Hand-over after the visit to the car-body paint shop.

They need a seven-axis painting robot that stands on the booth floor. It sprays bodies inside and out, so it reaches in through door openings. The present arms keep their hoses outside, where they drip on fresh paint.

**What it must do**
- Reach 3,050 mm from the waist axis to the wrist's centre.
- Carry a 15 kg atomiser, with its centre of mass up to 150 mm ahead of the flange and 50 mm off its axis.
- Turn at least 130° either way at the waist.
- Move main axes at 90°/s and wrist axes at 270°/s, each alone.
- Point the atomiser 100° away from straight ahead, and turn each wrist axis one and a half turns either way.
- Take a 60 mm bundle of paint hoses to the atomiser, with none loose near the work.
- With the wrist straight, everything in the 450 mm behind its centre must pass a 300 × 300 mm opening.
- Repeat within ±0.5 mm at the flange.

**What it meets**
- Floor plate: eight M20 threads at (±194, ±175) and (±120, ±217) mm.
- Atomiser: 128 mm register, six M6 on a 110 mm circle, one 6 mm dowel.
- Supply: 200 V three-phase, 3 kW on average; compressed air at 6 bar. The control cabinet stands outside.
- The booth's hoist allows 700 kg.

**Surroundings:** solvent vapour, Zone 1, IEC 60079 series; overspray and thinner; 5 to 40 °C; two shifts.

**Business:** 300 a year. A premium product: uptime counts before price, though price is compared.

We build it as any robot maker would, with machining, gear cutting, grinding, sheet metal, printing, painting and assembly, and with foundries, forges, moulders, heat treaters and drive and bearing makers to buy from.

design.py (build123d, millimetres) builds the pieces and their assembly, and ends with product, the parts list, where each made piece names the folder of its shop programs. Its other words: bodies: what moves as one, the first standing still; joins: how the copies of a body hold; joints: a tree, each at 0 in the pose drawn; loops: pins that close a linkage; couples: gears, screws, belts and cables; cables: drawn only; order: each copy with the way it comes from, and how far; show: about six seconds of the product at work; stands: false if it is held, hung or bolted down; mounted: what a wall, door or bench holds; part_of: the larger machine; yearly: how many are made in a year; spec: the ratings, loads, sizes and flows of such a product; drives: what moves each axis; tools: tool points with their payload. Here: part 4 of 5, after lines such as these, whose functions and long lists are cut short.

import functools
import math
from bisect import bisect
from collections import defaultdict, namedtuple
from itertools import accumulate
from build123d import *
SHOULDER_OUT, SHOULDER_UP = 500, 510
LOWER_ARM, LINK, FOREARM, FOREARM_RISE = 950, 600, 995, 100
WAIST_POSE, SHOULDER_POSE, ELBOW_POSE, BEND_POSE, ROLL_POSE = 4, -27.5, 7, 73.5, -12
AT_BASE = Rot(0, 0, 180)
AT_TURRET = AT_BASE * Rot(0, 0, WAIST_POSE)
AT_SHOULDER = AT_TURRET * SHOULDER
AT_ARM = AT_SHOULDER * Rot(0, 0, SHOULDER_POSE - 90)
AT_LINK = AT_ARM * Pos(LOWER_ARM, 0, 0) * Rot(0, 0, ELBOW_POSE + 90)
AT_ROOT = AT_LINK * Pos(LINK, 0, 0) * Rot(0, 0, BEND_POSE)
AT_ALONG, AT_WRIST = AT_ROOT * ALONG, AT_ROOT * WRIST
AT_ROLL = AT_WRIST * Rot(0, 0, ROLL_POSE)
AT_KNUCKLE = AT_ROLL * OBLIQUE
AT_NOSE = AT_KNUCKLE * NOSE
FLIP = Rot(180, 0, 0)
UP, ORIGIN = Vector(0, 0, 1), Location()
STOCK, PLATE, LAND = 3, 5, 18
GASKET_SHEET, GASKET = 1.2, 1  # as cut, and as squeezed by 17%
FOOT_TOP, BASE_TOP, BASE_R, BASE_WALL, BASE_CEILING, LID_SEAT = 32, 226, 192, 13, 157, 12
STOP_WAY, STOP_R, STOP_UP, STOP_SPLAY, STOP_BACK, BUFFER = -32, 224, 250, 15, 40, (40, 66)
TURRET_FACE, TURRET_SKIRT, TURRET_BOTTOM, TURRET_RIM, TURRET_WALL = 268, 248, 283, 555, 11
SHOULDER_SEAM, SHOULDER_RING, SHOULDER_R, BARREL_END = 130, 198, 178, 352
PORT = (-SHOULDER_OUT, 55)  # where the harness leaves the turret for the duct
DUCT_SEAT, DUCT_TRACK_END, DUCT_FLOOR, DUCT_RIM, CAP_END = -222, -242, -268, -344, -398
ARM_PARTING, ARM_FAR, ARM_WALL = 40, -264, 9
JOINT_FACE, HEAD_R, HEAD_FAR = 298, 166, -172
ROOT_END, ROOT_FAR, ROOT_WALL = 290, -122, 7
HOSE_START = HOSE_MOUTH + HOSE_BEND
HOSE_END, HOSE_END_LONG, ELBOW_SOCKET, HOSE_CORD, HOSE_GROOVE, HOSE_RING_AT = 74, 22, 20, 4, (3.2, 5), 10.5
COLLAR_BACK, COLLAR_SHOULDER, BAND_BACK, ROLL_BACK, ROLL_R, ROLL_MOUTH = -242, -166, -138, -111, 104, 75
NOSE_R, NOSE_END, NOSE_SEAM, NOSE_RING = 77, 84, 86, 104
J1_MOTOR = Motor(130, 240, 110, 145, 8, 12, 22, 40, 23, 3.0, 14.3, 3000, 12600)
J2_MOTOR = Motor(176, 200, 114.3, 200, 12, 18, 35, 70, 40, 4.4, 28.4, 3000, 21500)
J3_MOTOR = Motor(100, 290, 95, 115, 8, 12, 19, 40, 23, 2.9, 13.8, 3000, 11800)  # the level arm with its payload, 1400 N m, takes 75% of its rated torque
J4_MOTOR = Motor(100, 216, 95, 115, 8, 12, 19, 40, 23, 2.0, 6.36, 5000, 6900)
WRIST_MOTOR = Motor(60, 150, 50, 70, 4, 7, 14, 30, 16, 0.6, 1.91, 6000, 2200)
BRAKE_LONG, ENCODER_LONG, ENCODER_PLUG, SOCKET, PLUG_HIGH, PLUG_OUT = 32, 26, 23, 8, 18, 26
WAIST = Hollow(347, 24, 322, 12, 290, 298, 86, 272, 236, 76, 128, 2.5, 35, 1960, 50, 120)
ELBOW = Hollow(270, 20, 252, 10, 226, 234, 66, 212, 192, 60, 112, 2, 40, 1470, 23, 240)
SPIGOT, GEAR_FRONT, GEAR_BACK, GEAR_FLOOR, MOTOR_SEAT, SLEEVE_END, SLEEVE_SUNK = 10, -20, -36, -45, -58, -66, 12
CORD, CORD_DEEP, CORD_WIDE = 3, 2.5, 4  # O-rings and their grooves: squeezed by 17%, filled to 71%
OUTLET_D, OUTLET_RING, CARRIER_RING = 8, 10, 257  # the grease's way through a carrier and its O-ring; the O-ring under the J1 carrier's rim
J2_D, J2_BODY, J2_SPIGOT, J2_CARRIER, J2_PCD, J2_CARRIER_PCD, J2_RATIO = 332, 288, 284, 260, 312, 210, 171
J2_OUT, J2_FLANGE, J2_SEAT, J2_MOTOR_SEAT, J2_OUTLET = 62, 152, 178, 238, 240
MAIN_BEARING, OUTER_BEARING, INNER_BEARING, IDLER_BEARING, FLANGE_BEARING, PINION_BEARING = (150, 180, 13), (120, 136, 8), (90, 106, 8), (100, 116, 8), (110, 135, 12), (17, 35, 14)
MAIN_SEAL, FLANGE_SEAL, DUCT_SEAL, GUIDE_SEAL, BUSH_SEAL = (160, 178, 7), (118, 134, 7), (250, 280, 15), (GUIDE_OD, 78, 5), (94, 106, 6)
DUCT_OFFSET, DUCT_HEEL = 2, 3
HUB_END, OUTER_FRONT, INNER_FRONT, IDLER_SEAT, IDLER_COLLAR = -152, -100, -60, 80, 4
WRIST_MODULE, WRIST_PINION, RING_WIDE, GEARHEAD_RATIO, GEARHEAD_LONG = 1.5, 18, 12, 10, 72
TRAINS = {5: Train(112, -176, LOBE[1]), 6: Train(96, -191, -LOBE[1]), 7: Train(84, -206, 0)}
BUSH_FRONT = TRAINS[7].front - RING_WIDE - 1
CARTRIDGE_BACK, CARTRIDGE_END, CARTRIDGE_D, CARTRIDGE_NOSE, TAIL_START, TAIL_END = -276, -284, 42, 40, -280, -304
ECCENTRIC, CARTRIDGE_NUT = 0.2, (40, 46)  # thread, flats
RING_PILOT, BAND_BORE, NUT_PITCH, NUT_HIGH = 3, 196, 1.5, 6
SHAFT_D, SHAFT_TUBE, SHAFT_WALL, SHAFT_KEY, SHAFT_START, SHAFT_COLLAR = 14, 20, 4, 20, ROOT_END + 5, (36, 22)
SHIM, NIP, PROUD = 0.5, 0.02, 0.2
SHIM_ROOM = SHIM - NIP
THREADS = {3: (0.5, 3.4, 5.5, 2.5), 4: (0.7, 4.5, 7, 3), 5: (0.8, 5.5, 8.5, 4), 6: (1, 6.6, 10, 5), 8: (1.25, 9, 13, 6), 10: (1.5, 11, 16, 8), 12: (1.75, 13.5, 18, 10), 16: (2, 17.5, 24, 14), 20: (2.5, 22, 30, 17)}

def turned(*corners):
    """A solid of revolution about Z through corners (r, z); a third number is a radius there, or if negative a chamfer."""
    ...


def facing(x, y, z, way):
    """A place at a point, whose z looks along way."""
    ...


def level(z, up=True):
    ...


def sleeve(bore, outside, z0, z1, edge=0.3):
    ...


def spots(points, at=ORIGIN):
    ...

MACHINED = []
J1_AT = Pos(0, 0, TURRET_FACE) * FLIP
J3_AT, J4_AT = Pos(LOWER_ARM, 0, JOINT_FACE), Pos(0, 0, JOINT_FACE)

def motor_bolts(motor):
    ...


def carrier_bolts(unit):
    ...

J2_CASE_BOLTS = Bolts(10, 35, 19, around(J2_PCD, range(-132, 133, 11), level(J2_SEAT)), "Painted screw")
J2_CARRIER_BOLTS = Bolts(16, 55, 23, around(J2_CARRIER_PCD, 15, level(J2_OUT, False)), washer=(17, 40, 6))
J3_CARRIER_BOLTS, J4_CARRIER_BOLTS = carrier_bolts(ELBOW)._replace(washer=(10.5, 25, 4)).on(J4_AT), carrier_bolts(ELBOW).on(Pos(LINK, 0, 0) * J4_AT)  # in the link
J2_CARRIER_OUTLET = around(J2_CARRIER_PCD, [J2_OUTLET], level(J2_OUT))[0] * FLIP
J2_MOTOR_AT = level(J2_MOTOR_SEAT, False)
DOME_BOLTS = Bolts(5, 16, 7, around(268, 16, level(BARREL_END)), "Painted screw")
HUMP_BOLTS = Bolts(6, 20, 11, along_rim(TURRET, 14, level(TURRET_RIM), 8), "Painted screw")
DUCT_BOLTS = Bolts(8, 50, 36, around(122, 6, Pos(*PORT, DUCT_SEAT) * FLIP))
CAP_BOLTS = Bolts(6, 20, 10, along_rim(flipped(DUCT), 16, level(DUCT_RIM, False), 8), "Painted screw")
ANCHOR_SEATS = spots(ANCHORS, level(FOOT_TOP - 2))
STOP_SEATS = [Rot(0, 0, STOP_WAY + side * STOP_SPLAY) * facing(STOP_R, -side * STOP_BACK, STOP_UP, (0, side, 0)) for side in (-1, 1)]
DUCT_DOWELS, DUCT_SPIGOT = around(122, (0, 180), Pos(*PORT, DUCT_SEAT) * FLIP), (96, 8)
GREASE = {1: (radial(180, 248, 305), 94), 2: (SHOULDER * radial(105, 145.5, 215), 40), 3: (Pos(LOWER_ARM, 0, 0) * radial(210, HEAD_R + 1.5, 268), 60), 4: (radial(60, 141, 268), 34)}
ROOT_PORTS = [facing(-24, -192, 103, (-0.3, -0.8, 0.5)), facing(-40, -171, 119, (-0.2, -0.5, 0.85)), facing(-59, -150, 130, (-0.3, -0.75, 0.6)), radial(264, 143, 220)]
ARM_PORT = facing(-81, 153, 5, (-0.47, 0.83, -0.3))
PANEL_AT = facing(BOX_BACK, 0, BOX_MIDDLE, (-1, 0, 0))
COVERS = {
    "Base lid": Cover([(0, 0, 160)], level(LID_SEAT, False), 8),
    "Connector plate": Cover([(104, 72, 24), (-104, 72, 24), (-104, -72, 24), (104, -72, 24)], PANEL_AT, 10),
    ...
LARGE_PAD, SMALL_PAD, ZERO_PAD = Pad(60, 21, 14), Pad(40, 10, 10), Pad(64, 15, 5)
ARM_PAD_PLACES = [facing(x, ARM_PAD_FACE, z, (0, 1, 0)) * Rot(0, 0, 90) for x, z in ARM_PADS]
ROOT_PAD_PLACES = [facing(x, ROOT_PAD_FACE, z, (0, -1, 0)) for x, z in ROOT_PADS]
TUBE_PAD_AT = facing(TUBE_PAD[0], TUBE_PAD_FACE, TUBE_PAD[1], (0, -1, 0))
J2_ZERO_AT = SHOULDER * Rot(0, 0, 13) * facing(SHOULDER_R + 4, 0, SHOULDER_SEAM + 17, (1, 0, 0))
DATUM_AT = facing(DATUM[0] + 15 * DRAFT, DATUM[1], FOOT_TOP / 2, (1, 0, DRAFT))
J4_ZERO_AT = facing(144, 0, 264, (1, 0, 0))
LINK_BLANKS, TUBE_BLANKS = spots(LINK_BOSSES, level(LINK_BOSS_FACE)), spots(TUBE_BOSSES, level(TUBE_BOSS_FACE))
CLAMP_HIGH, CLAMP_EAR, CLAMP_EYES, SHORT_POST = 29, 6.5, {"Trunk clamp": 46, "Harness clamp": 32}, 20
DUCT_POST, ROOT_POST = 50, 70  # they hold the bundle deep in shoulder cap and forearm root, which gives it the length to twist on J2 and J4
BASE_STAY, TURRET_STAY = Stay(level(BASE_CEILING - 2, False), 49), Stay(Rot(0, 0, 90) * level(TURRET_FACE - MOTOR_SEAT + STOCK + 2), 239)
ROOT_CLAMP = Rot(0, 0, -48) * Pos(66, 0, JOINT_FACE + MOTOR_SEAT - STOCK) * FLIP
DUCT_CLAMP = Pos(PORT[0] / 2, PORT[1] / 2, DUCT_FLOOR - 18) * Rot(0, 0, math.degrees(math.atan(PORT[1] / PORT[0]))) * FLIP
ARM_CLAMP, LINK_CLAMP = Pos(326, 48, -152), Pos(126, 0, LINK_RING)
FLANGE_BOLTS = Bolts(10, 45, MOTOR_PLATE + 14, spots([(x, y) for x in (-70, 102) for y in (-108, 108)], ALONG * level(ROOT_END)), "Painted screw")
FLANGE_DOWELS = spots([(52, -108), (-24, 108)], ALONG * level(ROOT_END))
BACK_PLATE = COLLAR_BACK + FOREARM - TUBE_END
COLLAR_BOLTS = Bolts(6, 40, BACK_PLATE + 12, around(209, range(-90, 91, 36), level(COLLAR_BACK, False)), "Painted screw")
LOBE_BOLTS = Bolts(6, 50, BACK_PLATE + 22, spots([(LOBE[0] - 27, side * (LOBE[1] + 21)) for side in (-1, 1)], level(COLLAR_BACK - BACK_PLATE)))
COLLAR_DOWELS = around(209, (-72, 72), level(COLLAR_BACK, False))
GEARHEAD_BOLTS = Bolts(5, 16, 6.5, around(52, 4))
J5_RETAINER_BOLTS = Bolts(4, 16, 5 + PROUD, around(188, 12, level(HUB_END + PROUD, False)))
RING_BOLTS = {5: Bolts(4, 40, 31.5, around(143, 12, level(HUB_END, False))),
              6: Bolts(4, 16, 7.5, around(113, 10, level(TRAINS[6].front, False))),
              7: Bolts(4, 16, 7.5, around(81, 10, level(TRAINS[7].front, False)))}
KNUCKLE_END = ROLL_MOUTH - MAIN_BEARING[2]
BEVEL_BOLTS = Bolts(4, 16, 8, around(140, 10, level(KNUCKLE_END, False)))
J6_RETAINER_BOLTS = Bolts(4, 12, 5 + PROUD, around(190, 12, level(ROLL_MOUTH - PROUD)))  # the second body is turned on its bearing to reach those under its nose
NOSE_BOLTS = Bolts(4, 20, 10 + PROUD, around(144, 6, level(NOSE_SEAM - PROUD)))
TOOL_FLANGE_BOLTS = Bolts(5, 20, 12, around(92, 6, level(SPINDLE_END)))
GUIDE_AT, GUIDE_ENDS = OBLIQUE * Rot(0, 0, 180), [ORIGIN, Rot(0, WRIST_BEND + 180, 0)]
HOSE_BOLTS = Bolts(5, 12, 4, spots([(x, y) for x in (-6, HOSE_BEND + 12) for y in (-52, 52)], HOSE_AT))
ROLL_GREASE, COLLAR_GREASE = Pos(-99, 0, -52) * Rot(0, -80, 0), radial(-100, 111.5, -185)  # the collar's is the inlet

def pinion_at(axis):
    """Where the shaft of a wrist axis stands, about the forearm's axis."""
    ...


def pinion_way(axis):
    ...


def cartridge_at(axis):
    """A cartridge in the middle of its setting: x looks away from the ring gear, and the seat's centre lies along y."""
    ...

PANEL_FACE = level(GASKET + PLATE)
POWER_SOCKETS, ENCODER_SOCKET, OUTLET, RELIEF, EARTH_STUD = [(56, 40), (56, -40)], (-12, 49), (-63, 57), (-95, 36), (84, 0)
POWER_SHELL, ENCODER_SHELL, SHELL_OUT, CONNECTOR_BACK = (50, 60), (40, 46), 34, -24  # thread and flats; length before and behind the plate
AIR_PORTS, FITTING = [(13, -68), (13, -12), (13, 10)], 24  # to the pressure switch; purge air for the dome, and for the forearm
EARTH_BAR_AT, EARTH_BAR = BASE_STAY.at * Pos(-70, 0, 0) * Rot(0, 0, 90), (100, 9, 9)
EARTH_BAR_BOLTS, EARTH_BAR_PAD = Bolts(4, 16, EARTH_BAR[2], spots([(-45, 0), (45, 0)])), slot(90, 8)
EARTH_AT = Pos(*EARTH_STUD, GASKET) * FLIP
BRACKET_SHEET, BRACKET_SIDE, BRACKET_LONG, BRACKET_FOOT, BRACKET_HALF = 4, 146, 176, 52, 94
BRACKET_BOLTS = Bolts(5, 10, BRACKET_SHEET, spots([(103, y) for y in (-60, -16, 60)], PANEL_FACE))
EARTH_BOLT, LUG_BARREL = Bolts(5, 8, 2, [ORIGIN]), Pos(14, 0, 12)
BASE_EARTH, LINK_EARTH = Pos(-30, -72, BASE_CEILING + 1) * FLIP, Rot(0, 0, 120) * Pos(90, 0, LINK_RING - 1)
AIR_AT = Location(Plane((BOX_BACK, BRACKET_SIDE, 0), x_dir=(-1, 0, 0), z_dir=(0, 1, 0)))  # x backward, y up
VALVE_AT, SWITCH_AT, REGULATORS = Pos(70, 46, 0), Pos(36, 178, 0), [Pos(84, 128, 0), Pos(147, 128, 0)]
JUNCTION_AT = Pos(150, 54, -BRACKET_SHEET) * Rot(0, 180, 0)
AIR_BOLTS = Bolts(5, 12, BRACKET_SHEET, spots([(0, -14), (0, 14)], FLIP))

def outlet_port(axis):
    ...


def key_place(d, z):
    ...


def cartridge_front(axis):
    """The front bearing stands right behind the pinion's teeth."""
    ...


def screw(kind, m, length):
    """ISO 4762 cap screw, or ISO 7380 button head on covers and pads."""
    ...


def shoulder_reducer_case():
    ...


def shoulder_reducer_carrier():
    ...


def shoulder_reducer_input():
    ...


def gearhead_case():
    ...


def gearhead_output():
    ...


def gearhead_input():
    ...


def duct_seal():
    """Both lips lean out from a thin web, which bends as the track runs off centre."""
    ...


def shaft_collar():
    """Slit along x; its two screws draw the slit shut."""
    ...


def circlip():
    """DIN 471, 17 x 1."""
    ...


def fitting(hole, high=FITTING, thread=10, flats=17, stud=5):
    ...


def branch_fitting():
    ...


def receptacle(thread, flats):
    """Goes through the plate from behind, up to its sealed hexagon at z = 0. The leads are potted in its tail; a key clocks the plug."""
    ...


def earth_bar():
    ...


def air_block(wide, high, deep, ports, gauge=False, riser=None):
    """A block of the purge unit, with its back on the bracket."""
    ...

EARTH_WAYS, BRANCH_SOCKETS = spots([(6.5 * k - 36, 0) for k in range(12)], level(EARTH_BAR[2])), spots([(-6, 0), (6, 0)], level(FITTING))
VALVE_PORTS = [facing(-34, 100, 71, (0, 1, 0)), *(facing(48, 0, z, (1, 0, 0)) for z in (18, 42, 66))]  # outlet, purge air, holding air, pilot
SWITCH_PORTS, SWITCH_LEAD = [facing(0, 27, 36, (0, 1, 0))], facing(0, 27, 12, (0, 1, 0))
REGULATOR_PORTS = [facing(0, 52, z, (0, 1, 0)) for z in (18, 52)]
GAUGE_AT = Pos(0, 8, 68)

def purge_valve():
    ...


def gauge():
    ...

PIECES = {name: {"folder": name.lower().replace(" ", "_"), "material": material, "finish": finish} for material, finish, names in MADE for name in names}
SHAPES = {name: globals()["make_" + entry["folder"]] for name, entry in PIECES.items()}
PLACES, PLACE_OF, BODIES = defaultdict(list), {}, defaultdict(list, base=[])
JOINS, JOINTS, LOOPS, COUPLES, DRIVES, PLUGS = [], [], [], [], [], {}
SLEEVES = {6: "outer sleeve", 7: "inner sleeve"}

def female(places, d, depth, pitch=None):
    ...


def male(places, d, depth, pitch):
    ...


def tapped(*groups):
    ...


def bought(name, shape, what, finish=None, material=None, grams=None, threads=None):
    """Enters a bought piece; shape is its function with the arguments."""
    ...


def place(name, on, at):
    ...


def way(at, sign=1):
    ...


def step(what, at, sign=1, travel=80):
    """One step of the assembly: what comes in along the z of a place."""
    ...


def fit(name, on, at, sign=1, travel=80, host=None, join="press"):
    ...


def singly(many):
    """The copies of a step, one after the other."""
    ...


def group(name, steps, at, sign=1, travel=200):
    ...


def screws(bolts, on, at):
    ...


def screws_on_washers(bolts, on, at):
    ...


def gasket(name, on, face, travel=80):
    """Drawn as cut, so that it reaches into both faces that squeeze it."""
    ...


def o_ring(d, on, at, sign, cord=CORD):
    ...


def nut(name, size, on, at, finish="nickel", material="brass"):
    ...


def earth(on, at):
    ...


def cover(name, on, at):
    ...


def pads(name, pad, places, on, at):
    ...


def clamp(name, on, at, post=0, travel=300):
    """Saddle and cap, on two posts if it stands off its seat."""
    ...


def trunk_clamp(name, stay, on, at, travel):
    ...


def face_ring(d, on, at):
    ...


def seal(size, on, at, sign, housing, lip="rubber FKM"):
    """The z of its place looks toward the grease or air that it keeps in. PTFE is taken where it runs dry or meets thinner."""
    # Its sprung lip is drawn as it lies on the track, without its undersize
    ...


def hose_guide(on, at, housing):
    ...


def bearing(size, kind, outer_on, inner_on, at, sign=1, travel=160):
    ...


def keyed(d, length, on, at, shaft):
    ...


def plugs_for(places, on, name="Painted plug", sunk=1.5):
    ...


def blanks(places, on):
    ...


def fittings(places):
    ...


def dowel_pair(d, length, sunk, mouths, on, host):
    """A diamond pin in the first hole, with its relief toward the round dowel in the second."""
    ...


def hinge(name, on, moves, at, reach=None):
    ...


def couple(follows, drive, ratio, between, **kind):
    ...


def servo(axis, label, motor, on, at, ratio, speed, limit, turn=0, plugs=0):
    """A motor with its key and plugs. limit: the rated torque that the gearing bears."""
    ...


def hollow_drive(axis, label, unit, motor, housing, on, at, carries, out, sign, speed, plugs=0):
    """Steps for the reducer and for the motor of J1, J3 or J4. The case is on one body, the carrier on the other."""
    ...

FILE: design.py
def shoulder_drive():
    what, at = f"cycloidal reducer {J2_D}, {J2_RATIO}:1, 4900 N m, with main bearings", AT_SHOULDER
    case = place(bought("Shoulder reducer case", (shoulder_reducer_case,), what, "blackened steel", "bearing steel", 14500, tapped(J2_CASE_BOLTS)), "turret", at)
    carrier = place(bought("Shoulder reducer carrier", (shoulder_reducer_carrier,), what, "steel", "bearing steel", 42000, tapped(J2_CARRIER_BOLTS)), "lower arm", AT_ARM)
    gear = place(bought("Shoulder reducer input", (shoulder_reducer_input,), what, "steel", "bearing steel", 1400), "J2 rotor", at)
    couple("J2 rotor", "J2", -J2_RATIO, [gear, carrier], unit=True)
    reducer = [step([case, carrier, gear], at), seal((J2_CARRIER, J2_CARRIER + 16, 8), "turret", at * level(J2_OUT + 10), -1, case, "PTFE"),
               o_ring(J2_SPIGOT - 2 * CORD_DEEP, "turret", at * level(J2_SEAT + SPIGOT / 2), 1), face_ring(OUTLET_RING, "lower arm", AT_ARM * J2_CARRIER_OUTLET)]
    return [*group("J2 reducer", reducer, at, -1), screws(J2_CASE_BOLTS, "turret", at),
            *group("J2 motor", servo(2, "J2", J2_MOTOR, "turret", at * J2_MOTOR_AT, J2_RATIO, 100, 4900, plugs=180), at, 1, 260), screws(motor_bolts(J2_MOTOR), "turret", at * J2_MOTOR_AT)]


def pinion_turn(axis):
    """The turn that sets a wrist pinion's teeth into its ring gear's gaps."""
    angle = pinion_way(axis)
    return Rot(0, 0, angle + 180 + 180 / WRIST_PINION + (angle - ROLL_POSE) * TRAINS[axis].teeth / WRIST_PINION)


def wrist_drive(axis, speed):
    """Gearhead and motor of a wrist axis, on the motor plate."""
    at, shaft, stage = AT_ALONG * pinion_at(axis) * level(ROOT_END), f"J{axis} shaft", TRAINS[axis].teeth / WRIST_PINION
    what = f"planetary gearbox 60, {GEARHEAD_RATIO}:1, 20 N m"
    motor_at = at * level(-GEARHEAD_LONG)
    case = place(bought("Gearhead case", (gearhead_case,), what, "blackened steel", "steel", 650, tapped(GEARHEAD_BOLTS, motor_bolts(WRIST_MOTOR).on(level(-GEARHEAD_LONG)))), "forearm", at)
    output = place(bought("Gearhead output", (gearhead_output,), what, "steel", "steel", 170), shaft, at * pinion_turn(axis))
    hub = place(bought("Gearhead input", (gearhead_input,), what, "steel", "steel", 130), f"J{axis} rotor", at)
    couple(f"J{axis} rotor", shaft, GEARHEAD_RATIO, [hub, output], unit=True)
    return [step([case, output, hub], at, -1), screws(GEARHEAD_BOLTS, "forearm", at), keyed(SHAFT_D, SHAFT_KEY, shaft, at * pinion_turn(axis) * key_place(SHAFT_D, 20), output) | {"travel": 6},
            *group(f"J{axis} motor", servo(axis, "Wrist", WRIST_MOTOR, "forearm", motor_at, GEARHEAD_RATIO * stage, speed, round(20 * stage)), at, -1, 260), screws(motor_bolts(WRIST_MOTOR), "forearm", motor_at)]


def pinion_cartridge(axis):
    """At J5's peak torque the teeth push with 3.2 kN, 16 ahead of the front bearing: it carries 3.9 kN, and the shaft 106 MPa."""
    at, shaft, kind = AT_WRIST * pinion_at(axis) * pinion_turn(axis), f"J{axis} shaft", "sealed double row angular contact ball bearing 3003,"
    clip = bought("Circlip 17", (circlip,), "external circlip DIN 471 17x1", "blackened steel", "spring steel", 1)
    PIECES[clip]["flexible"] = True
    cartridge = fit(f"J{axis} pinion cartridge", "forearm", AT_WRIST * cartridge_at(axis))
    held = nut("Cartridge nut", CARTRIDGE_NUT, "forearm", AT_WRIST * pinion_at(axis) * level(COLLAR_BACK - BACK_PLATE, False), "blackened steel", "steel")
    pinion, clipped = fit(f"J{axis} pinion shaft", shaft, at, 1, 140), fit(clip, shaft, at * level(CARTRIDGE_BACK - 1), -1, 40)
    JOINS.append([*clipped["put"], *pinion["put"], "snap"])
    return [cartridge, held, bearing(PINION_BEARING, kind, "forearm", shaft, at * level(cartridge_front(axis) - PINION_BEARING[2]), 1, 30),
            bearing(PINION_BEARING, kind, "forearm", shaft, at * level(CARTRIDGE_BACK), -1, 30), pinion, clipped]


def drive_shaft(axis):
    at, on = AT_ALONG * pinion_at(axis) * level(SHAFT_START) * pinion_turn(axis), f"J{axis} shaft"
    collar = bought("Shaft collar", (shaft_collar,), "slit clamp collar {}x{}x{}, with two M4 screws".format(SHAFT_TUBE, *SHAFT_COLLAR), "blackened steel", "steel", 115)
    tube = fit("Drive shaft", on, at)
    return group(f"J{axis} drive shaft", [tube, fit(collar, on, at * level(6), -1, 40, tube["put"][0], "clamp")], at, 1, 50)

def wrist():
    roller, thin = "crossed roller bearing", "thin section four-point ball bearing"
    idler = [fit("Idler bevel", "idler", AT_KNUCKLE),
             bearing(IDLER_BEARING, thin, "knuckle", "idler", AT_KNUCKLE * level(IDLER_SEAT - IDLER_BEARING[2]), 1),
             fit("Idler shim", "idler", AT_KNUCKLE * level(IDLER_SEAT - IDLER_BEARING[2] - IDLER_COLLAR), -1),
             bearing(IDLER_BEARING, thin, "knuckle", "idler", AT_KNUCKLE * level(IDLER_SEAT - 2 * IDLER_BEARING[2] - IDLER_COLLAR), -1)]
    retainer = [fit("J6 retainer", "roll", AT_KNUCKLE), seal(MAIN_SEAL, "roll", AT_KNUCKLE * level(ROLL_MOUTH + 10, False), -1, "J6 retainer-1", "PTFE")]
    knuckle = [fit("Second wrist body", "knuckle", AT_KNUCKLE), fit("J6 seal track", "knuckle", AT_KNUCKLE * level(ROLL_MOUTH + SHIM_ROOM), -1, 40, "Second wrist body-1", "glue"),
               *hose_guide("knuckle", AT_NOSE, "Second wrist body-1"), *group("J6 retainer", retainer, AT_KNUCKLE, -1, 60), fit("Main shim", "knuckle", AT_KNUCKLE * level(ROLL_MOUTH), -1, 40),
               bearing(MAIN_BEARING, roller, "roll", "knuckle", AT_KNUCKLE * level(KNUCKLE_END), -1), *group("idler", idler, AT_KNUCKLE, -1, 80),
               fit("J6 bevel", "knuckle", AT_KNUCKLE, -1), screws(BEVEL_BOLTS, "knuckle", AT_KNUCKLE)]
    roll = [fit("First wrist body", "roll", AT_ROLL), fit("J5 seal track", "roll", AT_ROLL * level(HUB_END + MAIN_BEARING[2] + SHIM_ROOM), -1, 50, "First wrist body-1", "glue"),
            fit("Main shim", "roll", AT_ROLL * level(HUB_END + MAIN_BEARING[2]), -1, 40)]
    inner = [fit("Inner sleeve", "inner sleeve", AT_ROLL), fit("Inner shim", "inner sleeve", AT_ROLL * level(INNER_FRONT), -1, 160),
             bearing(INNER_BEARING, thin, "outer sleeve", "inner sleeve", AT_ROLL * level(INNER_FRONT - INNER_BEARING[2]), -1), fit("Inner spacer", "inner sleeve", AT_ROLL, -1, 160),
             fit("Inner shim", "inner sleeve", AT_ROLL * level(TRAINS[6].front + INNER_BEARING[2]), -1),
             bearing(INNER_BEARING, thin, "outer sleeve", "inner sleeve", AT_ROLL * level(TRAINS[6].front), -1), fit("Inner shim", "inner sleeve", AT_ROLL * level(TRAINS[6].front - SHIM), -1)]
    outer = [fit("Outer sleeve", "outer sleeve", AT_ROLL), fit("Outer shim", "outer sleeve", AT_ROLL * level(OUTER_FRONT), -1, 120),
             bearing(OUTER_BEARING, thin, "roll", "outer sleeve", AT_ROLL * level(OUTER_FRONT - OUTER_BEARING[2]), -1), fit("Outer spacer", "outer sleeve", AT_ROLL, -1, 120),
             fit("Outer shim", "outer sleeve", AT_ROLL * level(HUB_END + RING_PILOT + OUTER_BEARING[2]), -1),
             bearing(OUTER_BEARING, thin, "roll", "outer sleeve", AT_ROLL * level(HUB_END + RING_PILOT), -1), fit("Outer shim", "outer sleeve", AT_ROLL * level(HUB_END + RING_PILOT - SHIM), -1)]
    back = [fit("Wrist back plate", "forearm", AT_WRIST * level(COLLAR_BACK - BACK_PLATE)), *(s for axis in TRAINS for s in pinion_cartridge(axis)),
            fit("Hose bush", "forearm", AT_WRIST, 1, 100, "Wrist back plate-1"), seal(BUSH_SEAL, "forearm", AT_WRIST * level(BUSH_FRONT - BUSH_SEAL[2]), 1, "Hose bush-1", "PTFE"),
            fit("Hose tube", "forearm", AT_ALONG, -1, 70, "Hose bush-1")]
    return [
        fit("Wrist collar", "forearm", AT_WRIST), fit("Wrist band", "forearm", AT_WRIST, 1, 40, "Wrist collar-1", "glue"),  # band and seal tracks are set in retaining compound
        seal(MAIN_SEAL, "forearm", AT_WRIST * level(ROLL_BACK - 1, False), -1, "Wrist collar-1", "PTFE"),
        bearing(MAIN_BEARING, roller, "forearm", "roll", AT_WRIST * level(HUB_END), -1), fit("J5 retainer", "forearm", AT_WRIST, -1, 120), screws(J5_RETAINER_BOLTS, "forearm", AT_WRIST),
        *group("roll", roll, AT_ROLL, 1, 80), *hose_guide("roll", AT_ROLL * GUIDE_AT, "First wrist body-1"),
        *group("outer sleeve", outer, AT_ROLL, -1, 240), fit("J5 ring gear", "roll", AT_ROLL, -1, 120), screws(RING_BOLTS[5], "roll", AT_ROLL),
        *group("inner sleeve", inner, AT_ROLL, -1, 240), fit("J6 ring gear", "J6 ring", AT_ROLL, -1, 120), screws(RING_BOLTS[6], "outer sleeve", AT_ROLL),
        fit("J7 ring gear", "J7 ring", AT_ROLL, -1), screws(RING_BOLTS[7], "inner sleeve", AT_ROLL),
        *group("knuckle", knuckle, AT_KNUCKLE, 1, 120), *singly(screws(J6_RETAINER_BOLTS, "roll", AT_KNUCKLE)),
        fit("Flange spindle", "flange", AT_NOSE, 1, 100), fit("Flange shim", "flange", AT_NOSE * level(NOSE_END - FLANGE_BEARING[2] - SHIM), 1, 50),
        bearing(FLANGE_BEARING, roller, "knuckle", "flange", AT_NOSE * level(NOSE_END - FLANGE_BEARING[2]), 1, 50), fit("Flange shim", "flange", AT_NOSE * level(NOSE_END), 1, 50),
        fit("Nose ring", "knuckle", AT_NOSE), screws(NOSE_BOLTS, "knuckle", AT_NOSE), seal(FLANGE_SEAL, "knuckle", AT_NOSE * level(NOSE_RING, False), -1, "Nose ring-1", "PTFE"),
        fit("Tool flange", "flange", AT_NOSE), screws(TOOL_FLANGE_BOLTS, "flange", AT_NOSE),
        *plugs_for([AT_ROLL * ROLL_GREASE], "roll", "Grease plug"), *plugs_for([AT_WRIST * COLLAR_GREASE], "forearm", "Grease plug"),
        # The dowels enter the forearm before the splines do.
        *dowel_pair(6, 40, 7, [AT_WRIST * p for p in COLLAR_DOWELS], "forearm", "Wrist collar-1"), *group("back plate", back, AT_WRIST, -1, 120)]


def earthing():
    at, bar = AT_BASE * EARTH_BAR_AT, bought("Earth bar", (earth_bar,), "earth terminal bar, 12 ways of 10 mm2", "brass", "brass", 55)
    return [fit(bar, "base", at, 1, 170), screws(EARTH_BAR_BOLTS, "base", at) | {"travel": 170}, *earth("base", AT_BASE * BASE_EARTH)]


def connector_panel():
    at = AT_BASE * PANEL_AT
    face = at * PANEL_FACE
    steps = [fit("Connector plate", "base", at * level(GASKET))]
    for name, poles, size, where, grams in (("Power", "power, brake and earth contacts, 660 V, 100, 70, 40 or 10 A", POWER_SHELL, POWER_SOCKETS, 520),
                                            ("Encoder", "37 poles, 250 V, 5 A", ENCODER_SHELL, [ENCODER_SOCKET], 330)):
        socket = bought(f"{name} connector", (receptacle, *size), f"potted Ex d bulkhead connector M{size[0]}x{NUT_PITCH} for a screw-coupled plug, {poles}", "nickel", "brass", grams,
                        male([level(SHELL_OUT)], size[0], SHELL_OUT, NUT_PITCH))
        steps += [s for p in spots(where, face) for s in (fit(socket, "base", p * level(-PLATE), -1, 45), nut(f"{name} connector nut", size, "base", p))]
    steps += [*fittings(spots(AIR_PORTS, face)), *earth("base", at * EARTH_AT)]
    for name, what, where, hole, high, thread, flats, grams in (
            ("Outlet valve", "purge outlet valve M22x1.5, opens at 0.05 bar, with spark arrester and intrinsically safe flow switch", OUTLET, 16, 56, 22, 36, 230),
            ("Relief valve", "relief valve M22x1.5, opens at 0.1 bar, with spark arrester", RELIEF, 16, 30, 22, 27, 80)):
        steps.append(fit(bought(name, (fitting, hole, high, thread, flats), what, "nickel", "brass", grams, male([ORIGIN], thread, 5, 1.5)), "base", face * Pos(where), 1, 12))
    return [gasket("Connector plate", "base", at), *group("connector plate", steps, at, 1, 80), screws(COVERS["Connector plate"].bolts, "base", AT_BASE)]


def purge_unit():
    at, held = AT_BASE * AIR_AT, tapped(AIR_BOLTS)
    valve = bought("Purge valve", (purge_valve,), "air-operated changeover valve, purge or holding air, 6 bar", "black plastic", "aluminium", 900, held + female(VALVE_PORTS, 10, 10, 1))
    switch = bought("Pressure switch", (air_block, 26, 54, 58, SWITCH_PORTS), "intrinsically safe pressure switch, made from 0.015 to 0.08 bar", "aluminium", "aluminium", 180, held + female(SWITCH_PORTS, 10, 10, 1))
    junction = bought("Junction box", (air_block, 50, 56, 36, []), "junction box for intrinsically safe circuits, four terminals and three glands", "blue plastic", "PC", 110, held)
    regulators = [bought(name, (air_block, 60, 104, 68, REGULATOR_PORTS, True), f"precision air pressure regulator, {span} bar", "black plastic", "aluminium", 620, held + female([*REGULATOR_PORTS, GAUGE_AT], 10, 10, 1))
                  for name, span in (("Holding air regulator", "0.005 to 0.1"), ("Air regulator", "0.01 to 4"))]
    dials = [bought(name, (gauge,), what, "white plastic", "steel", 60, male([ORIGIN], 10, 8, 1))
             for name, what in (("Holding air gauge", "back entry capsule pressure gauge 42, 0.1 bar, with overload protection"), ("Gauge", "back entry pressure gauge 42, 4 bar"))]
    steps = [fit("Air bracket", "base", AT_BASE)]
    for name, where, ports in ((switch, SWITCH_AT, SWITCH_PORTS), (valve, VALVE_AT, VALVE_PORTS[1:]), (junction, JUNCTION_AT, []), *((regulator, p, REGULATOR_PORTS) for regulator, p in zip(regulators, REGULATORS))):
        steps += [fit(name, "base", at * where, 1, 100), screws(AIR_BOLTS, "base", at * where), *fittings([at * where * p for p in ports])]
    branch = bought("Branch fitting", (branch_fitting,), "push-in Y fitting M10x1 for two 6 mm tubes", "brass", "brass", 24, male([ORIGIN], 10, 5, 1))
    steps.append(fit(branch, "base", at * VALVE_AT * VALVE_PORTS[0], 1, 12))
    steps.append(step([place(dial, "base", at * p * GAUGE_AT) for dial, p in zip(dials, REGULATORS)], at, 1, 15))
    return [*group("purge unit", steps, AT_BASE * PANEL_AT, 1, 80), screws(BRACKET_BOLTS, "base", AT_BASE * PANEL_AT)]


def anchors():
    washer = bought("Anchor washer", (sleeve, 21, 37, 0, 3), "hardened washer M20", "blackened steel", "steel", 17)
    bolt = bought("Anchor screw", (screw, "Screw", 20, FOOT_TOP + 1), "socket head anchor screw M20, class 12.9", "blackened steel", "steel", 150, male([level(-24)], 20, FOOT_TOP - 23, THREADS[20][0]))
    PIECES[bolt]["hosted"] = True
    return [fit(name, "base", AT_BASE * p * level(z), 1, 65) for p in ANCHOR_SEATS for name, z in ((washer, 0), (bolt, 3))]


def robot():
    """Places every copy, and gives the order of assembly."""
    # The ranges are the controller's, which also keeps the links from meeting each other. Only J1 has a hard stop beyond them; those of J2 to J4 are safety-rated
    for name, on, moves, at, reach, pose in (
            ("J1", "base", "turret", AT_TURRET * level(TURRET_FACE - 20), (-150, 150), WAIST_POSE),
            ("J2", "turret", "lower arm", AT_SHOULDER * level(SHOULDER_SEAM), (-65, 140), SHOULDER_POSE),
            ("J3", "lower arm", "link", AT_LINK * level(JOINT_FACE + 20), (-90, 65), ELBOW_POSE),
            ("J4", "link", "forearm", AT_ROOT * level(JOINT_FACE + 20), (-30, 100), BEND_POSE),
            ("J5", "forearm", "roll", AT_WRIST * level(HUB_END + 6), (-720, 720), ROLL_POSE),
            ("J6", "roll", "knuckle", AT_KNUCKLE * level(KNUCKLE_END + 6), (-720, 720), 0),
            ("J7", "knuckle", "flange", AT_NOSE * level(NOSE_END - 6), (-720, 720), 0)):
        hinge(name, on, moves, at, [limit - pose for limit in reach])
    hinge("outer sleeve", "roll", "outer sleeve", AT_ROLL * level(OUTER_FRONT - 26))
    hinge("inner sleeve", "outer sleeve", "inner sleeve", AT_ROLL * level(OUTER_FRONT - 26))
    hinge("idler", "knuckle", "idler", AT_KNUCKLE * level(IDLER_SEAT - 10))
    couple("outer sleeve", "J6", 1, ["Outer sleeve-1", "J6 bevel-1"])
    couple("idler", "J7", 1, ["Idler bevel-1", "Flange spindle-1"])
    couple("inner sleeve", "idler", 1, ["Inner sleeve-1", "Idler bevel-1"])
    for axis, carrier in SLEEVES.items():
        hinge(f"J{axis} ring", "forearm", f"J{axis} ring", AT_ROLL * level(TRAINS[axis].front))
        LOOPS.append({"between": [f"J{axis} ring", carrier], "at": list((AT_ROLL * RING_BOLTS[axis].places[0]).position), "axis": way(AT_ROLL)})
    for axis, train in TRAINS.items():
        hinge(f"J{axis} shaft", "forearm", f"J{axis} shaft", AT_WRIST * pinion_at(axis) * level(COLLAR_BACK))
        couple(f"J{axis} shaft", f"J{axis} ring" if axis in SLEEVES else "J5", -train.teeth / WRIST_PINION, [f"J{axis} pinion shaft-1", f"J{axis} ring gear-1"])

    first = place("Base", "base", AT_BASE)
    j1_reducer, j1_motor = hollow_drive(1, "Waist", WAIST, J1_MOTOR, "Turret-1", "turret", AT_TURRET * J1_AT, "base", AT_BASE * J1_AT, 1, 100, plugs=45)
    j3_reducer, j3_motor = hollow_drive(3, "Elbow", ELBOW, J3_MOTOR, "Lower arm-1", "lower arm", AT_ARM * J3_AT, "link", AT_LINK * J4_AT, 1, 110, plugs=180)
    j4_reducer, j4_motor = hollow_drive(4, "Elbow", ELBOW, J4_MOTOR, "Forearm root-1", "forearm", AT_ROOT * J4_AT, "link", AT_LINK * Pos(LINK, 0, 0) * J4_AT, -1, 110)
    motors = [fit("Motor plate", "forearm", AT_ALONG * level(ROOT_END)), *wrist_drive(7, 360), *wrist_drive(5, 300), *wrist_drive(6, 360)]
    duct = [fit("Cable duct", "turret", AT_SHOULDER), fit("Duct seal track", "turret", AT_SHOULDER * level(DUCT_TRACK_END, False), -1, 40, "Cable duct-1", "glue"),
            o_ring(DUCT_SPIGOT[0], "turret", AT_SHOULDER * Pos(*PORT, DUCT_SEAT + CORD_DEEP / 2), 1)]
    label = "x".join(map(str, DUCT_SEAL))
    long_lip = bought(f"Seal {label}", (duct_seal,), f"rotary shaft seal {label} with long sprung lip and dust lip, for {DUCT_OFFSET} mm of offset, rubber FKM faced with PTFE", "black rubber", "rubber FKM")
    elbow = [fit("Hose elbow", "forearm", AT_ROOT), o_ring(HOSE_END - 1, "forearm", AT_ALONG * level(HOSE_START + HOSE_RING_AT), 1, HOSE_CORD)]
    r, long = BUFFER[0] / 2, BUFFER[1]
    buffer = bought("Stop buffer", (turned, (0, -11), (5, -11), (5, 0), (r, 0), (r, long, 3), (0, long)), "crush buffer {} x {}, M10, with rubber face: folds at 65 kN over 46".format(*BUFFER),
                    "black rubber", "aluminium", 160, male([ORIGIN], 10, 11, 1.5))
    # Until its lid is on, the base is bolted to a stand that is open below. The harness is clamped in it first, and laid on as the arm grows.
    return [
        {"put": [first]},
        *(fit(buffer, "base", AT_BASE * p, 1, 15) for p in STOP_SEATS),
        *group("turret", [fit("Turret", "turret", AT_TURRET), *j1_reducer], AT_BASE), screws(carrier_bolts(WAIST), "base", AT_BASE * J1_AT),
        *earthing(), *trunk_clamp("Base stay", BASE_STAY, "base", AT_BASE, 170), *cover("Base lid", "base", AT_BASE),
        *j1_motor, *trunk_clamp("Turret stay", TURRET_STAY, "turret", AT_TURRET, 300), *shoulder_drive(),
        fit("Lower arm", "lower arm", AT_ARM, -1, 500), *screws_on_washers(J2_CARRIER_BOLTS, "lower arm", AT_ARM), fit(long_lip, "lower arm", AT_ARM * level(ARM_FAR), -1, 30, "Lower arm-1"),
        *dowel_pair(8, 24, 12, [AT_SHOULDER * p for p in DUCT_DOWELS], "turret", "Turret-1"), *group("duct", duct, AT_SHOULDER, -1, 80), screws(DUCT_BOLTS, "turret", AT_SHOULDER),
        *j3_reducer, *j3_motor, fit("Short link", "link", AT_LINK, 1, 200), *screws_on_washers(J3_CARRIER_BOLTS, "link", AT_LINK),
        *group("forearm root", [fit("Forearm root", "forearm", AT_ROOT), *j4_reducer, *j4_motor], AT_ROOT, -1), *screws_on_washers(J4_CARRIER_BOLTS, "link", AT_LINK),
        *dowel_pair(8, 30, 11, [AT_ROOT * p for p in FLANGE_DOWELS], "forearm", "Forearm root-1"), *group("wrist motors", motors, AT_ALONG, 1, 300),
        *(s for axis in TRAINS for s in drive_shaft(axis)), step(place("Forearm tube", "forearm", AT_ROOT), AT_ALONG, 1, 430), *singly(screws(FLANGE_BOLTS, "forearm", AT_ROOT)),
        *group("hose elbow", elbow, AT_ROOT, -1, 170), screws(HOSE_BOLTS, "forearm", AT_ROOT),
        *group("wrist", wrist(), AT_ALONG, 1, 220), *singly(screws(COLLAR_BOLTS, "forearm", AT_WRIST)), screws(LOBE_BOLTS, "forearm", AT_WRIST),
        *clamp("Harness clamp", "turret", AT_SHOULDER * DUCT_CLAMP, DUCT_POST), *clamp("Harness clamp", "lower arm", AT_ARM * ARM_CLAMP), *clamp("Harness clamp", "link", AT_LINK * LINK_CLAMP),
        *clamp("Harness clamp", "forearm", AT_ROOT * ROOT_CLAMP, ROOT_POST, 380), *earth("link", AT_LINK * LINK_EARTH), *connector_panel(),
        *(s for axis, on, at in ((1, "turret", AT_TURRET), (2, "turret", AT_TURRET), (3, "lower arm", AT_ARM), (4, "forearm", AT_ROOT)) for s in plugs_for([at * GREASE[axis][0]], on, sunk=3.5)),
        *(s for axis, on, at in ((1, "base", AT_BASE), (2, "lower arm", AT_ARM), (3, "link", AT_LINK), (4, "link", AT_LINK)) for s in plugs_for([at * outlet_port(axis)], on)),
        *plugs_for([AT_ARM * ARM_PORT * level(-3)], "lower arm"), *plugs_for([AT_ROOT * p for p in ROOT_PORTS], "forearm"),
        gasket("Turret cover", "turret", AT_TURRET * level(TURRET_RIM), 60), fit("Turret cover", "turret", AT_TURRET, 1, 60), *singly(screws(HUMP_BOLTS, "turret", AT_TURRET) | {"travel": 70}),
        gasket("Motor dome", "turret", AT_SHOULDER * level(BARREL_END), 150), fit("Motor dome", "turret", AT_SHOULDER, 1, 150), screws(DOME_BOLTS, "turret", AT_SHOULDER),
        gasket("Shoulder cap", "turret", AT_SHOULDER * level(DUCT_RIM, False)), fit("Shoulder cap", "turret", AT_SHOULDER, -1), screws(CAP_BOLTS, "turret", AT_SHOULDER),
        *cover("Arm cover", "lower arm", AT_ARM), *cover("Head cover", "lower arm", AT_ARM), *cover("Elbow cover", "link", AT_LINK), *cover("Bend cover", "link", AT_LINK), *cover("Root cover", "forearm", AT_ROOT),
        *pads("Large pad", LARGE_PAD, ARM_PAD_PLACES, "lower arm", AT_ARM), *pads("Small pad", SMALL_PAD, [*ROOT_PAD_PLACES, TUBE_PAD_AT], "forearm", AT_ROOT),
        *pads("Zero plate", ZERO_PAD, [J2_ZERO_AT], "turret", AT_TURRET), *pads("Zero plate", ZERO_PAD, [J4_ZERO_AT], "forearm", AT_ROOT),
        *pads("Small pad", SMALL_PAD, [DATUM_AT], "base", AT_BASE), blanks([AT_LINK * p for p in LINK_BLANKS], "link"), blanks([AT_ROOT * p for p in TUBE_BLANKS], "forearm"), *purge_unit(), *anchors()]


ORDER = robot()


# ---------------------------------------------------------------- harness and air tubes
POWER_CABLES, ENCODER_CABLE, EARTH_WIRE, AIR_TUBE = {1: 12, 2: 17, 3: 12, 4: 10, 5: 7, 6: 7, 7: 7}, 6, 4, 6
HARNESS_BEND, LEAST_BEND, TRUNK_ASIDE = 38, 3.1, 8  # the bundle's bends; a lone cable's, in diameters; the arm's cables' offset in the whole bundle
BASE_RUN, ARCH, ARCH_SPAN, TURRET_RUN = 50, 631, 118, SHOULDER_UP - PORT[1]
BOW, BOW_BEND, BOW_LEVELS = 22, 300, (300, 415, 530)  # between the J1 clamps: 4 of slack, of which the outermost cable takes 3 at full twist
TWIST_END = 45  # the corner where the bundle leaves the J2 axis: its bend lies in the recess between the carrier's screws
DUCT_RUN, ARM_RUN, LINK_RUN, ROOT_RUN = ((at * level(CLAMP_HIGH + post)).position.Z for at, post in ((DUCT_CLAMP, DUCT_POST), (ARM_CLAMP, 0), (LINK_CLAMP, 0), (ROOT_CLAMP, ROOT_POST)))
PRE_TWIST = {(joint["on"], joint["moves"]): (Axis(joint["at"], joint["axis"]), -sum(joint["range"]) / 2) for joint in JOINTS if joint["name"] in ("J2", "J4")}
# The middle of the arm's bundle, which crosses each joint along its axis and twists there, between two clamps. A fourth number is a bend's radius.
TRUNK = [(on, (at * Pos(tuple(p)[:3])).position, (*p, HARNESS_BEND)[3]) for on, at, points in (
    ("base", AT_BASE, [(-80, 0, BASE_RUN), (-TRUNK_ASIDE, 0, BASE_RUN)]),
    ("turret", AT_BASE, [(out - TRUNK_ASIDE, 0, z, BOW_BEND) for out, z in zip((0, BOW, 0), BOW_LEVELS)]),
    ("turret", AT_TURRET, [*((-TRUNK_ASIDE, y, z) for y, z in ((0, ARCH), (-ARCH_SPAN, ARCH), (-ARCH_SPAN, TURRET_RUN), (DUCT_RUN, TURRET_RUN))), (SHOULDER_OUT, DUCT_RUN, SHOULDER_UP)]),
    ("lower arm", AT_ARM, [(0, 0, TWIST_END), (280, 48, ARM_RUN), (500, 48, ARM_RUN), (740, 0, -106), (LOWER_ARM, 0, -106)]),
    ("link", AT_LINK, [(0, 0, LINK_RUN), (LINK, 0, LINK_RUN)]),
    ("forearm", AT_ROOT, [(0, 0, ROOT_RUN), (ROOT_CLAMP * Pos(56, 0, CLAMP_HIGH + ROOT_POST)).position])) for p in points]
# For each axis: its power cable's socket and place in it, the lanes (y, z in the base) of its power and encoder cables,
# the corner of the bundle where they leave it, and their corners about their plugs.
Branch = namedtuple("Branch", "socket pin lanes leaves via")

BRANCHES = {
    1: Branch(0, (12, 0), [(12.5, -17.5), (18.5, -10)], 5, [(178, -13, PLUG_HIGH + 40), (118, 47, PLUG_HIGH + 26), (70, 0, PLUG_HIGH)]),
    2: Branch(0, (-7, 5), [(-4.5, -20.5), (-18, -12.5)], 7, [(370, -45, -550), (400, -45, -315), (300, -45, -223), (200, -20, -163), (105, 0, -163), (105, 0, PLUG_HIGH + 6)]),
    3: Branch(1, (-4, -10), [(-8.5, 2), (-9.5, -7)], 12, [(120, 0, PLUG_HIGH)]),
    4: Branch(1, (0, 12), [(10, -1), (7, -8.5)], 18, [(170, 0, PLUG_HIGH)]),
    5: Branch(1, (4, 0), [(1, 4.5), (2, -2)], 18, [(84, 0, PLUG_HIGH)]),
    6: Branch(1, (14, 5), [(8.5, 7.5), (1, -10)], 18, [(92, 0, PLUG_HIGH)]),
    7: Branch(1, (11, -10), [(-3.5, 10), (-3, -5.5)], 18, [(96, 0, PLUG_HIGH)])}
EARTH_TERMINALS = [EARTH_BAR_AT * p for p in EARTH_WAYS]
*POWER_TAILS, ENCODER_TAIL = (at * level(CONNECTOR_BACK) for at in spots([*POWER_SOCKETS, ENCODER_SOCKET], PANEL_AT * level(GASKET)))


def twisted(point, *bodies):
    """A point of a lane, turned by the bundle's twist from one body to the next."""
    axis, angle = PRE_TWIST.get(bodies, (Axis.Z, 0))
    return axis.position + (point - axis.position).rotate(axis, angle)


def cable(d, finish, corners):
    """A cable through corners (body, point, radius)."""
    ways = [(b[1] - twisted(a[1], a[0], b[0])).normalized() for a, b in zip(corners, corners[1:])]
    through = [(*corners[0][:2], ways[0])]
    for (on, corner, radius), come, go in zip(corners[1:], ways, ways[1:]):
        leg = max(max(radius, LEAST_BEND * d) * math.tan(math.radians(come.get_angle(go)) / 2), 4)
        through += [(on, corner - come * leg, come), (on, corner + go * leg, go)]
    return {"d": d, "finish": finish, "through": [[on, list(p), list(along)] for on, p, along in [*through, (*corners[-1][:2], ways[-1])]]}


def in_bundle(d, finish, head, lane, leaves, tail):
    """From the places head along a lane of the bundle, and from its corner leaves through the places tail. In turret and link it turns off square."""
    tail = [(TRUNK[leaves][0], p.position, 0) for p in tail]
    here = TRUNK[0][1] + (AT_BASE * Pos(0, *lane)).position
    corners = [*(("base", (AT_BASE * p).position, 0) for p in head), ("base", here, 0)]
    for k in range(1, leaves + 1):
        come = (TRUNK[k][1] - TRUNK[k - 1][1]).normalized()
        goal, mitre = TRUNK[k], come + ((TRUNK[k + 1] if k < leaves else tail[0])[1] - TRUNK[k][1]).normalized()
        if k == leaves and TRUNK[k][0] in ("turret", "link"):
            goal, mitre = tail[0], come
        here = twisted(here, TRUNK[k - 1][0], TRUNK[k][0])
        here += come * ((goal[1] - here).dot(mitre) / come.dot(mitre))
        corners.append((TRUNK[k][0], here, TRUNK[k][2] * (k < leaves)))
    return cable(d, finish, corners + tail)


def motor_cable(axis, encoder):
    branch = BRANCHES[axis]
    pin = ENCODER_TAIL * Rot(0, 0, 60 * max(axis, 2)) * Pos(0 if axis == 2 else 9, 0, 0) if encoder else POWER_TAILS[branch.socket] * Pos(branch.pin)
    return in_bundle(ENCODER_CABLE if encoder else POWER_CABLES[axis], "green plastic" if encoder else "orange plastic", [pin, pin * level(-20)],
                     branch.lanes[encoder], branch.leaves, [PLUGS[axis][encoder] * Pos(p) for p in [*branch.via, (PLUG_OUT, 0, PLUG_HIGH)]])


def link_earth_wire():
    lug = AT_LINK * LINK_EARTH * LUG_BARREL
    return in_bundle(EARTH_WIRE, "yellow plastic", [EARTH_TERMINALS[7] * Pos(0, y, z) for y, z in ((0, 0), (0, 20), (50, 70))], (-5.5, -10), 15, [lug * level(26), lug])


def purge_tubes():
    """They lead the air to the chamber's two far ends: behind the J2 motor, and among the wrist's motors."""
    beside = PLUGS[2][0] * Pos(0, -J2_MOTOR.plug / 2 - 5, 0)
    ends = [((7, -25.5), BRANCHES[2].leaves, [beside * Pos(p) for p in [*BRANCHES[2].via[:-1], (103, 0, 0)]]), ((3, 11), BRANCHES[7].leaves, [AT_ROOT * Pos(x, -100, 20) for x in (150, 240)])]
    return [in_bundle(AIR_TUBE, "black plastic", [PANEL_AT * Pos(*port, z) for z in (GASKET, -40)], *end) for port, end in zip(AIR_PORTS[1:], ends)]


def lead(d, finish, start, end, out, *via):
    """A lead or tube on the base, which stands out of both its ends along their z."""
    return cable(d, finish, [("base", (AT_BASE * p).position, 3.5 * d) for p in (start, start * level(out[0]), *via, end * level(out[1]), end)])


def base_leads():
    sense, *feeds = spots(AIR_PORTS, PANEL_AT * PANEL_FACE * level(FITTING))
    purge_in, holding_in, switch, low, high = (AIR_AT * at * port * level(FITTING) for at, port in (
        *((VALVE_AT, p) for p in VALVE_PORTS[1:3]), (SWITCH_AT, SWITCH_PORTS[0]), (REGULATORS[0], REGULATOR_PORTS[1]), (REGULATORS[1], REGULATOR_PORTS[0])))
    junction = [AIR_AT * JUNCTION_AT * p for p in (facing(-12, 28, 18, (0, 1, 0)), facing(25, -16, 18, (1, 0, 0)))]
    return [
        lead(EARTH_WIRE, "yellow plastic", PANEL_AT * EARTH_AT * LUG_BARREL, EARTH_TERMINALS[0], (40, 30)),
        lead(EARTH_WIRE, "yellow plastic", BASE_EARTH * LUG_BARREL, EARTH_TERMINALS[11], (20, 20)),
        *(lead(EARTH_WIRE, "yellow plastic", terminal, tail * Pos(10, 17, 0) * FLIP, (24, 20)) for terminal, tail in zip(EARTH_TERMINALS[1:], POWER_TAILS)),
        lead(4, "blue plastic", AIR_AT * SWITCH_AT * SWITCH_LEAD, junction[0], (24, 147), AIR_AT * Pos(60, 229, -22)),
        lead(4, "blue plastic", PANEL_AT * PANEL_FACE * Pos(OUTLET) * Pos(0, 12.5, 56), junction[1], (20, 30), AIR_AT * Pos(82, 36, -140)),
        lead(AIR_TUBE, "white plastic", high, purge_in, (42, 54), AIR_AT * Pos(196, 246, 18)),
        lead(AIR_TUBE, "white plastic", low, holding_in, (42, 54), AIR_AT * Pos(196, 246, 80)),
        *(lead(AIR_TUBE, "black plastic", AIR_AT * VALVE_AT * VALVE_PORTS[0] * socket, feed, (96, x - 30), AIR_AT * Pos(x, 266, 0), AIR_AT * Pos(x, 266, feed.position.Y - BRACKET_SIDE))
          for socket, feed, x in zip(BRANCH_SOCKETS, feeds, (62, 74))),
        lead(AIR_TUBE, "black plastic", switch, sense, (24, 24), AIR_AT * Pos(54, 253, sense.position.Y - BRACKET_SIDE))]


CABLES = [motor_cable(axis, encoder) for axis in POWER_CABLES for encoder in (False, True)] + [link_earth_wire(), *purge_tubes(), *base_leads()]


def copies(name):
    """The copies of a piece, in their places; the threads that it has been given go into its entry."""
    MACHINED.clear()
    shape = SHAPES[name]()
    kinds = {"tap": female, "thread": male}
    threads = [thread for f in MACHINED if f.kind in kinds for thread in kinds[f.kind]([f.at], f.size, f.depth, f.more["pitch"])]
    if threads:
        PIECES[name]["threads"] = threads
    return [at * shape for at in PLACES[name]]


if __name__ == "__main__":
    assembly = Compound(children=[
        *copies("Base"),  # Base
        *copies("Turret"),  # Turret
        *copies("Turret cover"),  # Turret cover
        *copies("Motor dome"),  # Motor dome
        *copies("Cable duct"),  # Cable duct
        *copies("Shoulder cap"),  # Shoulder cap
        *copies("Lower arm"),  # Lower arm
        *copies("Short link"),  # Short link
        *copies("Forearm root"),  # Forearm root
        *copies("Forearm tube"),  # Forearm tube
        *copies("Wrist collar"),  # Wrist collar
        *copies("First wrist body"),  # First wrist body
        *copies("Second wrist body"),  # Second wrist body
        *copies("Arm cover"),  # Arm cover
        *copies("Head cover"),  # Head cover
        *copies("Elbow cover"),  # Elbow cover
        *copies("Bend cover"),  # Bend cover
        *copies("Root cover"),  # Root cover
        *copies("Base lid"),  # Base lid
        *copies("Connector plate"),  # Connector plate
        *copies("Air bracket"),  # Air bracket
        *copies("Base lid gasket"),  # Base lid gasket
        *copies("Connector plate gasket"),  # Connector plate gasket
        *copies("Arm cover gasket"),  # Arm cover gasket
        *copies("Head cover gasket"),  # Head cover gasket
        *copies("Elbow cover gasket"),  # Elbow cover gasket
        *copies("Bend cover gasket"),  # Bend cover gasket
        *copies("Root cover gasket"),  # Root cover gasket
        *copies("Turret cover gasket"),  # Turret cover gasket
        *copies("Motor dome gasket"),  # Motor dome gasket
        *copies("Shoulder cap gasket"),  # Shoulder cap gasket
        *copies("Large pad"),  # Large pad
        *copies("Small pad"),  # Small pad
        *copies("Zero plate"),  # Zero plate
        *copies("Nose ring"),  # Nose ring
        *copies("Outer shim"),  # Outer shim
        *copies("Inner shim"),  # Inner shim
        *copies("Idler shim"),  # Idler shim
        *copies("Flange shim"),  # Flange shim
        *copies("Main shim"),  # Main shim
        *copies("Tool flange"),  # Tool flange
        *copies("Duct seal track"),  # Duct seal track
        *copies("J5 seal track"),  # J5 seal track
        *copies("J6 seal track"),  # J6 seal track
        *copies("Motor plate"),  # Motor plate
        *copies("Wrist back plate"),  # Wrist back plate
        *copies("J6 retainer"),  # J6 retainer
        *copies("Outer spacer"),  # Outer spacer
        *copies("Inner spacer"),  # Inner spacer
        *copies("Waist centre gear"),  # Waist centre gear
        *copies("Elbow centre gear"),  # Elbow centre gear
        *copies("Waist pinion"),  # Waist pinion
        *copies("Elbow pinion"),  # Elbow pinion
        *copies("J5 ring gear"),  # J5 ring gear
        *copies("J6 ring gear"),  # J6 ring gear
        *copies("J7 ring gear"),  # J7 ring gear
        *copies("J5 pinion shaft"),  # J5 pinion shaft
        *copies("J6 pinion shaft"),  # J6 pinion shaft
        *copies("J7 pinion shaft"),  # J7 pinion shaft
        *copies("Outer sleeve"),  # Outer sleeve
        *copies("Inner sleeve"),  # Inner sleeve
        *copies("J6 bevel"),  # J6 bevel
        *copies("Idler bevel"),  # Idler bevel
        *copies("Flange spindle"),  # Flange spindle
        *copies("Waist cable sleeve"),  # Waist cable sleeve
        *copies("Elbow cable sleeve"),  # Elbow cable sleeve
        *copies("Drive shaft"),  # Drive shaft
        *copies("J5 retainer"),  # J5 retainer
        *copies("J5 pinion cartridge"),  # J5 pinion cartridge
        *copies("J6 pinion cartridge"),  # J6 pinion cartridge
        *copies("J7 pinion cartridge"),  # J7 pinion cartridge
        *copies("Wrist band"),  # Wrist band
        *copies("Hose bush"),  # Hose bush
        *copies("Hose tube"),  # Hose tube
        *copies("Hose guide"),  # Hose guide
        *copies("Hose elbow"),  # Hose elbow
        *copies("Harness clamp"),  # Harness clamp
        *copies("Harness clamp cap"),  # Harness clamp cap
        *copies("Trunk clamp"),  # Trunk clamp
        *copies("Trunk clamp cap"),  # Trunk clamp cap
        *copies("Base stay"),  # Base stay
        *copies("Turret stay"),  # Turret stay
        *copies("Waist reducer case"),  # Waist reducer case
        *copies("Waist reducer carrier"),  # Waist reducer carrier
        *copies("Waist reducer input"),  # Waist reducer input
        *copies("Seal 272x288x8"),  # Seal 272x288x8
        *copies("Screw M6x25"),  # Screw M6x25
        *copies("O-ring 75x3"),  # O-ring 75x3
        *copies("Screw M5x12"),  # Screw M5x12
        *copies("O-ring 285x3"),  # O-ring 285x3
        *copies("O-ring 10x3"),  # O-ring 10x3
        *copies("O-ring 257x3"),  # O-ring 257x3
        *copies("J1 motor stator"),  # J1 motor stator
        *copies("J1 motor brake"),  # J1 motor brake
        *copies("J1 motor encoder"),  # J1 motor encoder
        *copies("J1 motor rotor"),  # J1 motor rotor
        *copies("Motor plug M23"),  # Motor plug M23
        *copies("Key 6x6x32"),  # Key 6x6x32
        *copies("Shaft end washer"),  # Shaft end washer
        *copies("Seal 76x96x8"),  # Seal 76x96x8
        *copies("Screw M12x45"),  # Screw M12x45
        *copies("Screw M8x25"),  # Screw M8x25
        *copies("Elbow reducer case"),  # Elbow reducer case
        *copies("Elbow reducer carrier"),  # Elbow reducer carrier
        *copies("Elbow reducer input"),  # Elbow reducer input
        *copies("Seal 212x228x8"),  # Seal 212x228x8
        *copies("O-ring 59x3"),  # O-ring 59x3
        *copies("O-ring 221x3"),  # O-ring 221x3
        *copies("J3 motor stator"),  # J3 motor stator
        *copies("J3 motor brake"),  # J3 motor brake
        *copies("J3 motor encoder"),  # J3 motor encoder
        *copies("J3 motor rotor"),  # J3 motor rotor
        *copies("Seal 60x80x8"),  # Seal 60x80x8
        *copies("Screw M10x40"),  # Screw M10x40
        *copies("J4 motor stator"),  # J4 motor stator
        *copies("J4 motor brake"),  # J4 motor brake
        *copies("J4 motor encoder"),  # J4 motor encoder
        *copies("J4 motor rotor"),  # J4 motor rotor
        *copies("Gearhead case"),  # Gearhead case
        *copies("Gearhead output"),  # Gearhead output
        *copies("Gearhead input"),  # Gearhead input
        *copies("Screw M5x16"),  # Screw M5x16
        *copies("Key 5x5x20"),  # Key 5x5x20
        *copies("Wrist motor stator"),  # Wrist motor stator
        *copies("Wrist motor brake"),  # Wrist motor brake
        *copies("Wrist motor encoder"),  # Wrist motor encoder
        *copies("Wrist motor rotor"),  # Wrist motor rotor
        *copies("Motor plug M16"),  # Motor plug M16
        *copies("Screw M4x16"),  # Screw M4x16
        *copies("O-ring 96x3"),  # O-ring 96x3
        *copies("O-ring 73x4"),  # O-ring 73x4
        *copies("Stop buffer"),  # Stop buffer
        *copies("Earth bar"),  # Earth bar
        *copies("Earth lug"),  # Earth lug
        *copies("Screw M5x8"),  # Screw M5x8
        *copies("Standoff M6x20"),  # Standoff M6x20
        *copies("Clamp sleeve"),  # Clamp sleeve
        *copies("Screw M6x45"),  # Screw M6x45
        *copies("Screw M6x12"),  # Screw M6x12
        *copies("Cover screw M6x16"),  # Cover screw M6x16
        *copies("Shoulder reducer case"),  # Shoulder reducer case
        *copies("Shoulder reducer carrier"),  # Shoulder reducer carrier
        *copies("Shoulder reducer input"),  # Shoulder reducer input
        *copies("Seal 260x276x8"),  # Seal 260x276x8
        *copies("O-ring 279x3"),  # O-ring 279x3
        *copies("Painted screw M10x35"),  # Painted screw M10x35
        *copies("J2 motor stator"),  # J2 motor stator
        *copies("J2 motor brake"),  # J2 motor brake
        *copies("J2 motor encoder"),  # J2 motor encoder
        *copies("J2 motor rotor"),  # J2 motor rotor
        *copies("Motor plug M40"),  # Motor plug M40
        *copies("Key 10x8x50"),  # Key 10x8x50
        *copies("Screw M12x35"),  # Screw M12x35
        *copies("Washer 17x40x6"),  # Washer 17x40x6
        *copies("Screw M16x55"),  # Screw M16x55
        *copies("Seal 250x280x15"),  # Seal 250x280x15
        *copies("Dowel 8x24"),  # Dowel 8x24
        *copies("Diamond pin 8x24"),  # Diamond pin 8x24
        *copies("Screw M8x50"),  # Screw M8x50
        *copies("Washer 10.5x25x4"),  # Washer 10.5x25x4
        *copies("Painted screw M10x40"),  # Painted screw M10x40
        *copies("Washer 10.5x20x2"),  # Washer 10.5x20x2
        *copies("Dowel 8x30"),  # Dowel 8x30
        *copies("Diamond pin 8x30"),  # Diamond pin 8x30
        *copies("Shaft collar"),  # Shaft collar
        *copies("Painted screw M10x45"),  # Painted screw M10x45
        *copies("Bearing 100x116x8 outer ring"),  # Bearing 100x116x8 outer ring
        *copies("Bearing 100x116x8 inner ring"),  # Bearing 100x116x8 inner ring
        *copies("Seal 160x178x7"),  # Seal 160x178x7
        *copies("Seal 73x78x5"),  # Seal 73x78x5
        *copies("Dowel 3x10"),  # Dowel 3x10
        *copies("Screw M4x12"),  # Screw M4x12
        *copies("Bearing 150x180x13 outer ring"),  # Bearing 150x180x13 outer ring
        *copies("Bearing 150x180x13 inner ring"),  # Bearing 150x180x13 inner ring
        *copies("Bearing 90x106x8 outer ring"),  # Bearing 90x106x8 outer ring
        *copies("Bearing 90x106x8 inner ring"),  # Bearing 90x106x8 inner ring
        *copies("Bearing 120x136x8 outer ring"),  # Bearing 120x136x8 outer ring
        *copies("Bearing 120x136x8 inner ring"),  # Bearing 120x136x8 inner ring
        *copies("Circlip 17"),  # Circlip 17
        *copies("Cartridge nut"),  # Cartridge nut
        *copies("Bearing 17x35x14 outer ring"),  # Bearing 17x35x14 outer ring
        *copies("Bearing 17x35x14 inner ring"),  # Bearing 17x35x14 inner ring
        *copies("Seal 94x106x6"),  # Seal 94x106x6
        *copies("Screw M4x40"),  # Screw M4x40
        *copies("Bearing 110x135x12 outer ring"),  # Bearing 110x135x12 outer ring
        *copies("Bearing 110x135x12 inner ring"),  # Bearing 110x135x12 inner ring
        *copies("Screw M4x20"),  # Screw M4x20
        *copies("Seal 118x134x7"),  # Seal 118x134x7
        *copies("Screw M5x20"),  # Screw M5x20
        *copies("Grease plug"),  # Grease plug
        *copies("Dowel 6x40"),  # Dowel 6x40
        *copies("Diamond pin 6x40"),  # Diamond pin 6x40
        *copies("Painted screw M6x40"),  # Painted screw M6x40
        *copies("Screw M6x50"),  # Screw M6x50
        *copies("Standoff M6x50"),  # Standoff M6x50
        *copies("Standoff M6x70"),  # Standoff M6x70
        *copies("Power connector"),  # Power connector
        *copies("Power connector nut"),  # Power connector nut
        *copies("Encoder connector"),  # Encoder connector
        *copies("Encoder connector nut"),  # Encoder connector nut
        *copies("Air fitting"),  # Air fitting
        *copies("Outlet valve"),  # Outlet valve
        *copies("Relief valve"),  # Relief valve
        *copies("Painted plug"),  # Painted plug
        *copies("Painted screw M6x20"),  # Painted screw M6x20
        *copies("Painted screw M5x16"),  # Painted screw M5x16
        *copies("Pad screw M5x10"),  # Pad screw M5x10
        *copies("Blanking plug"),  # Blanking plug
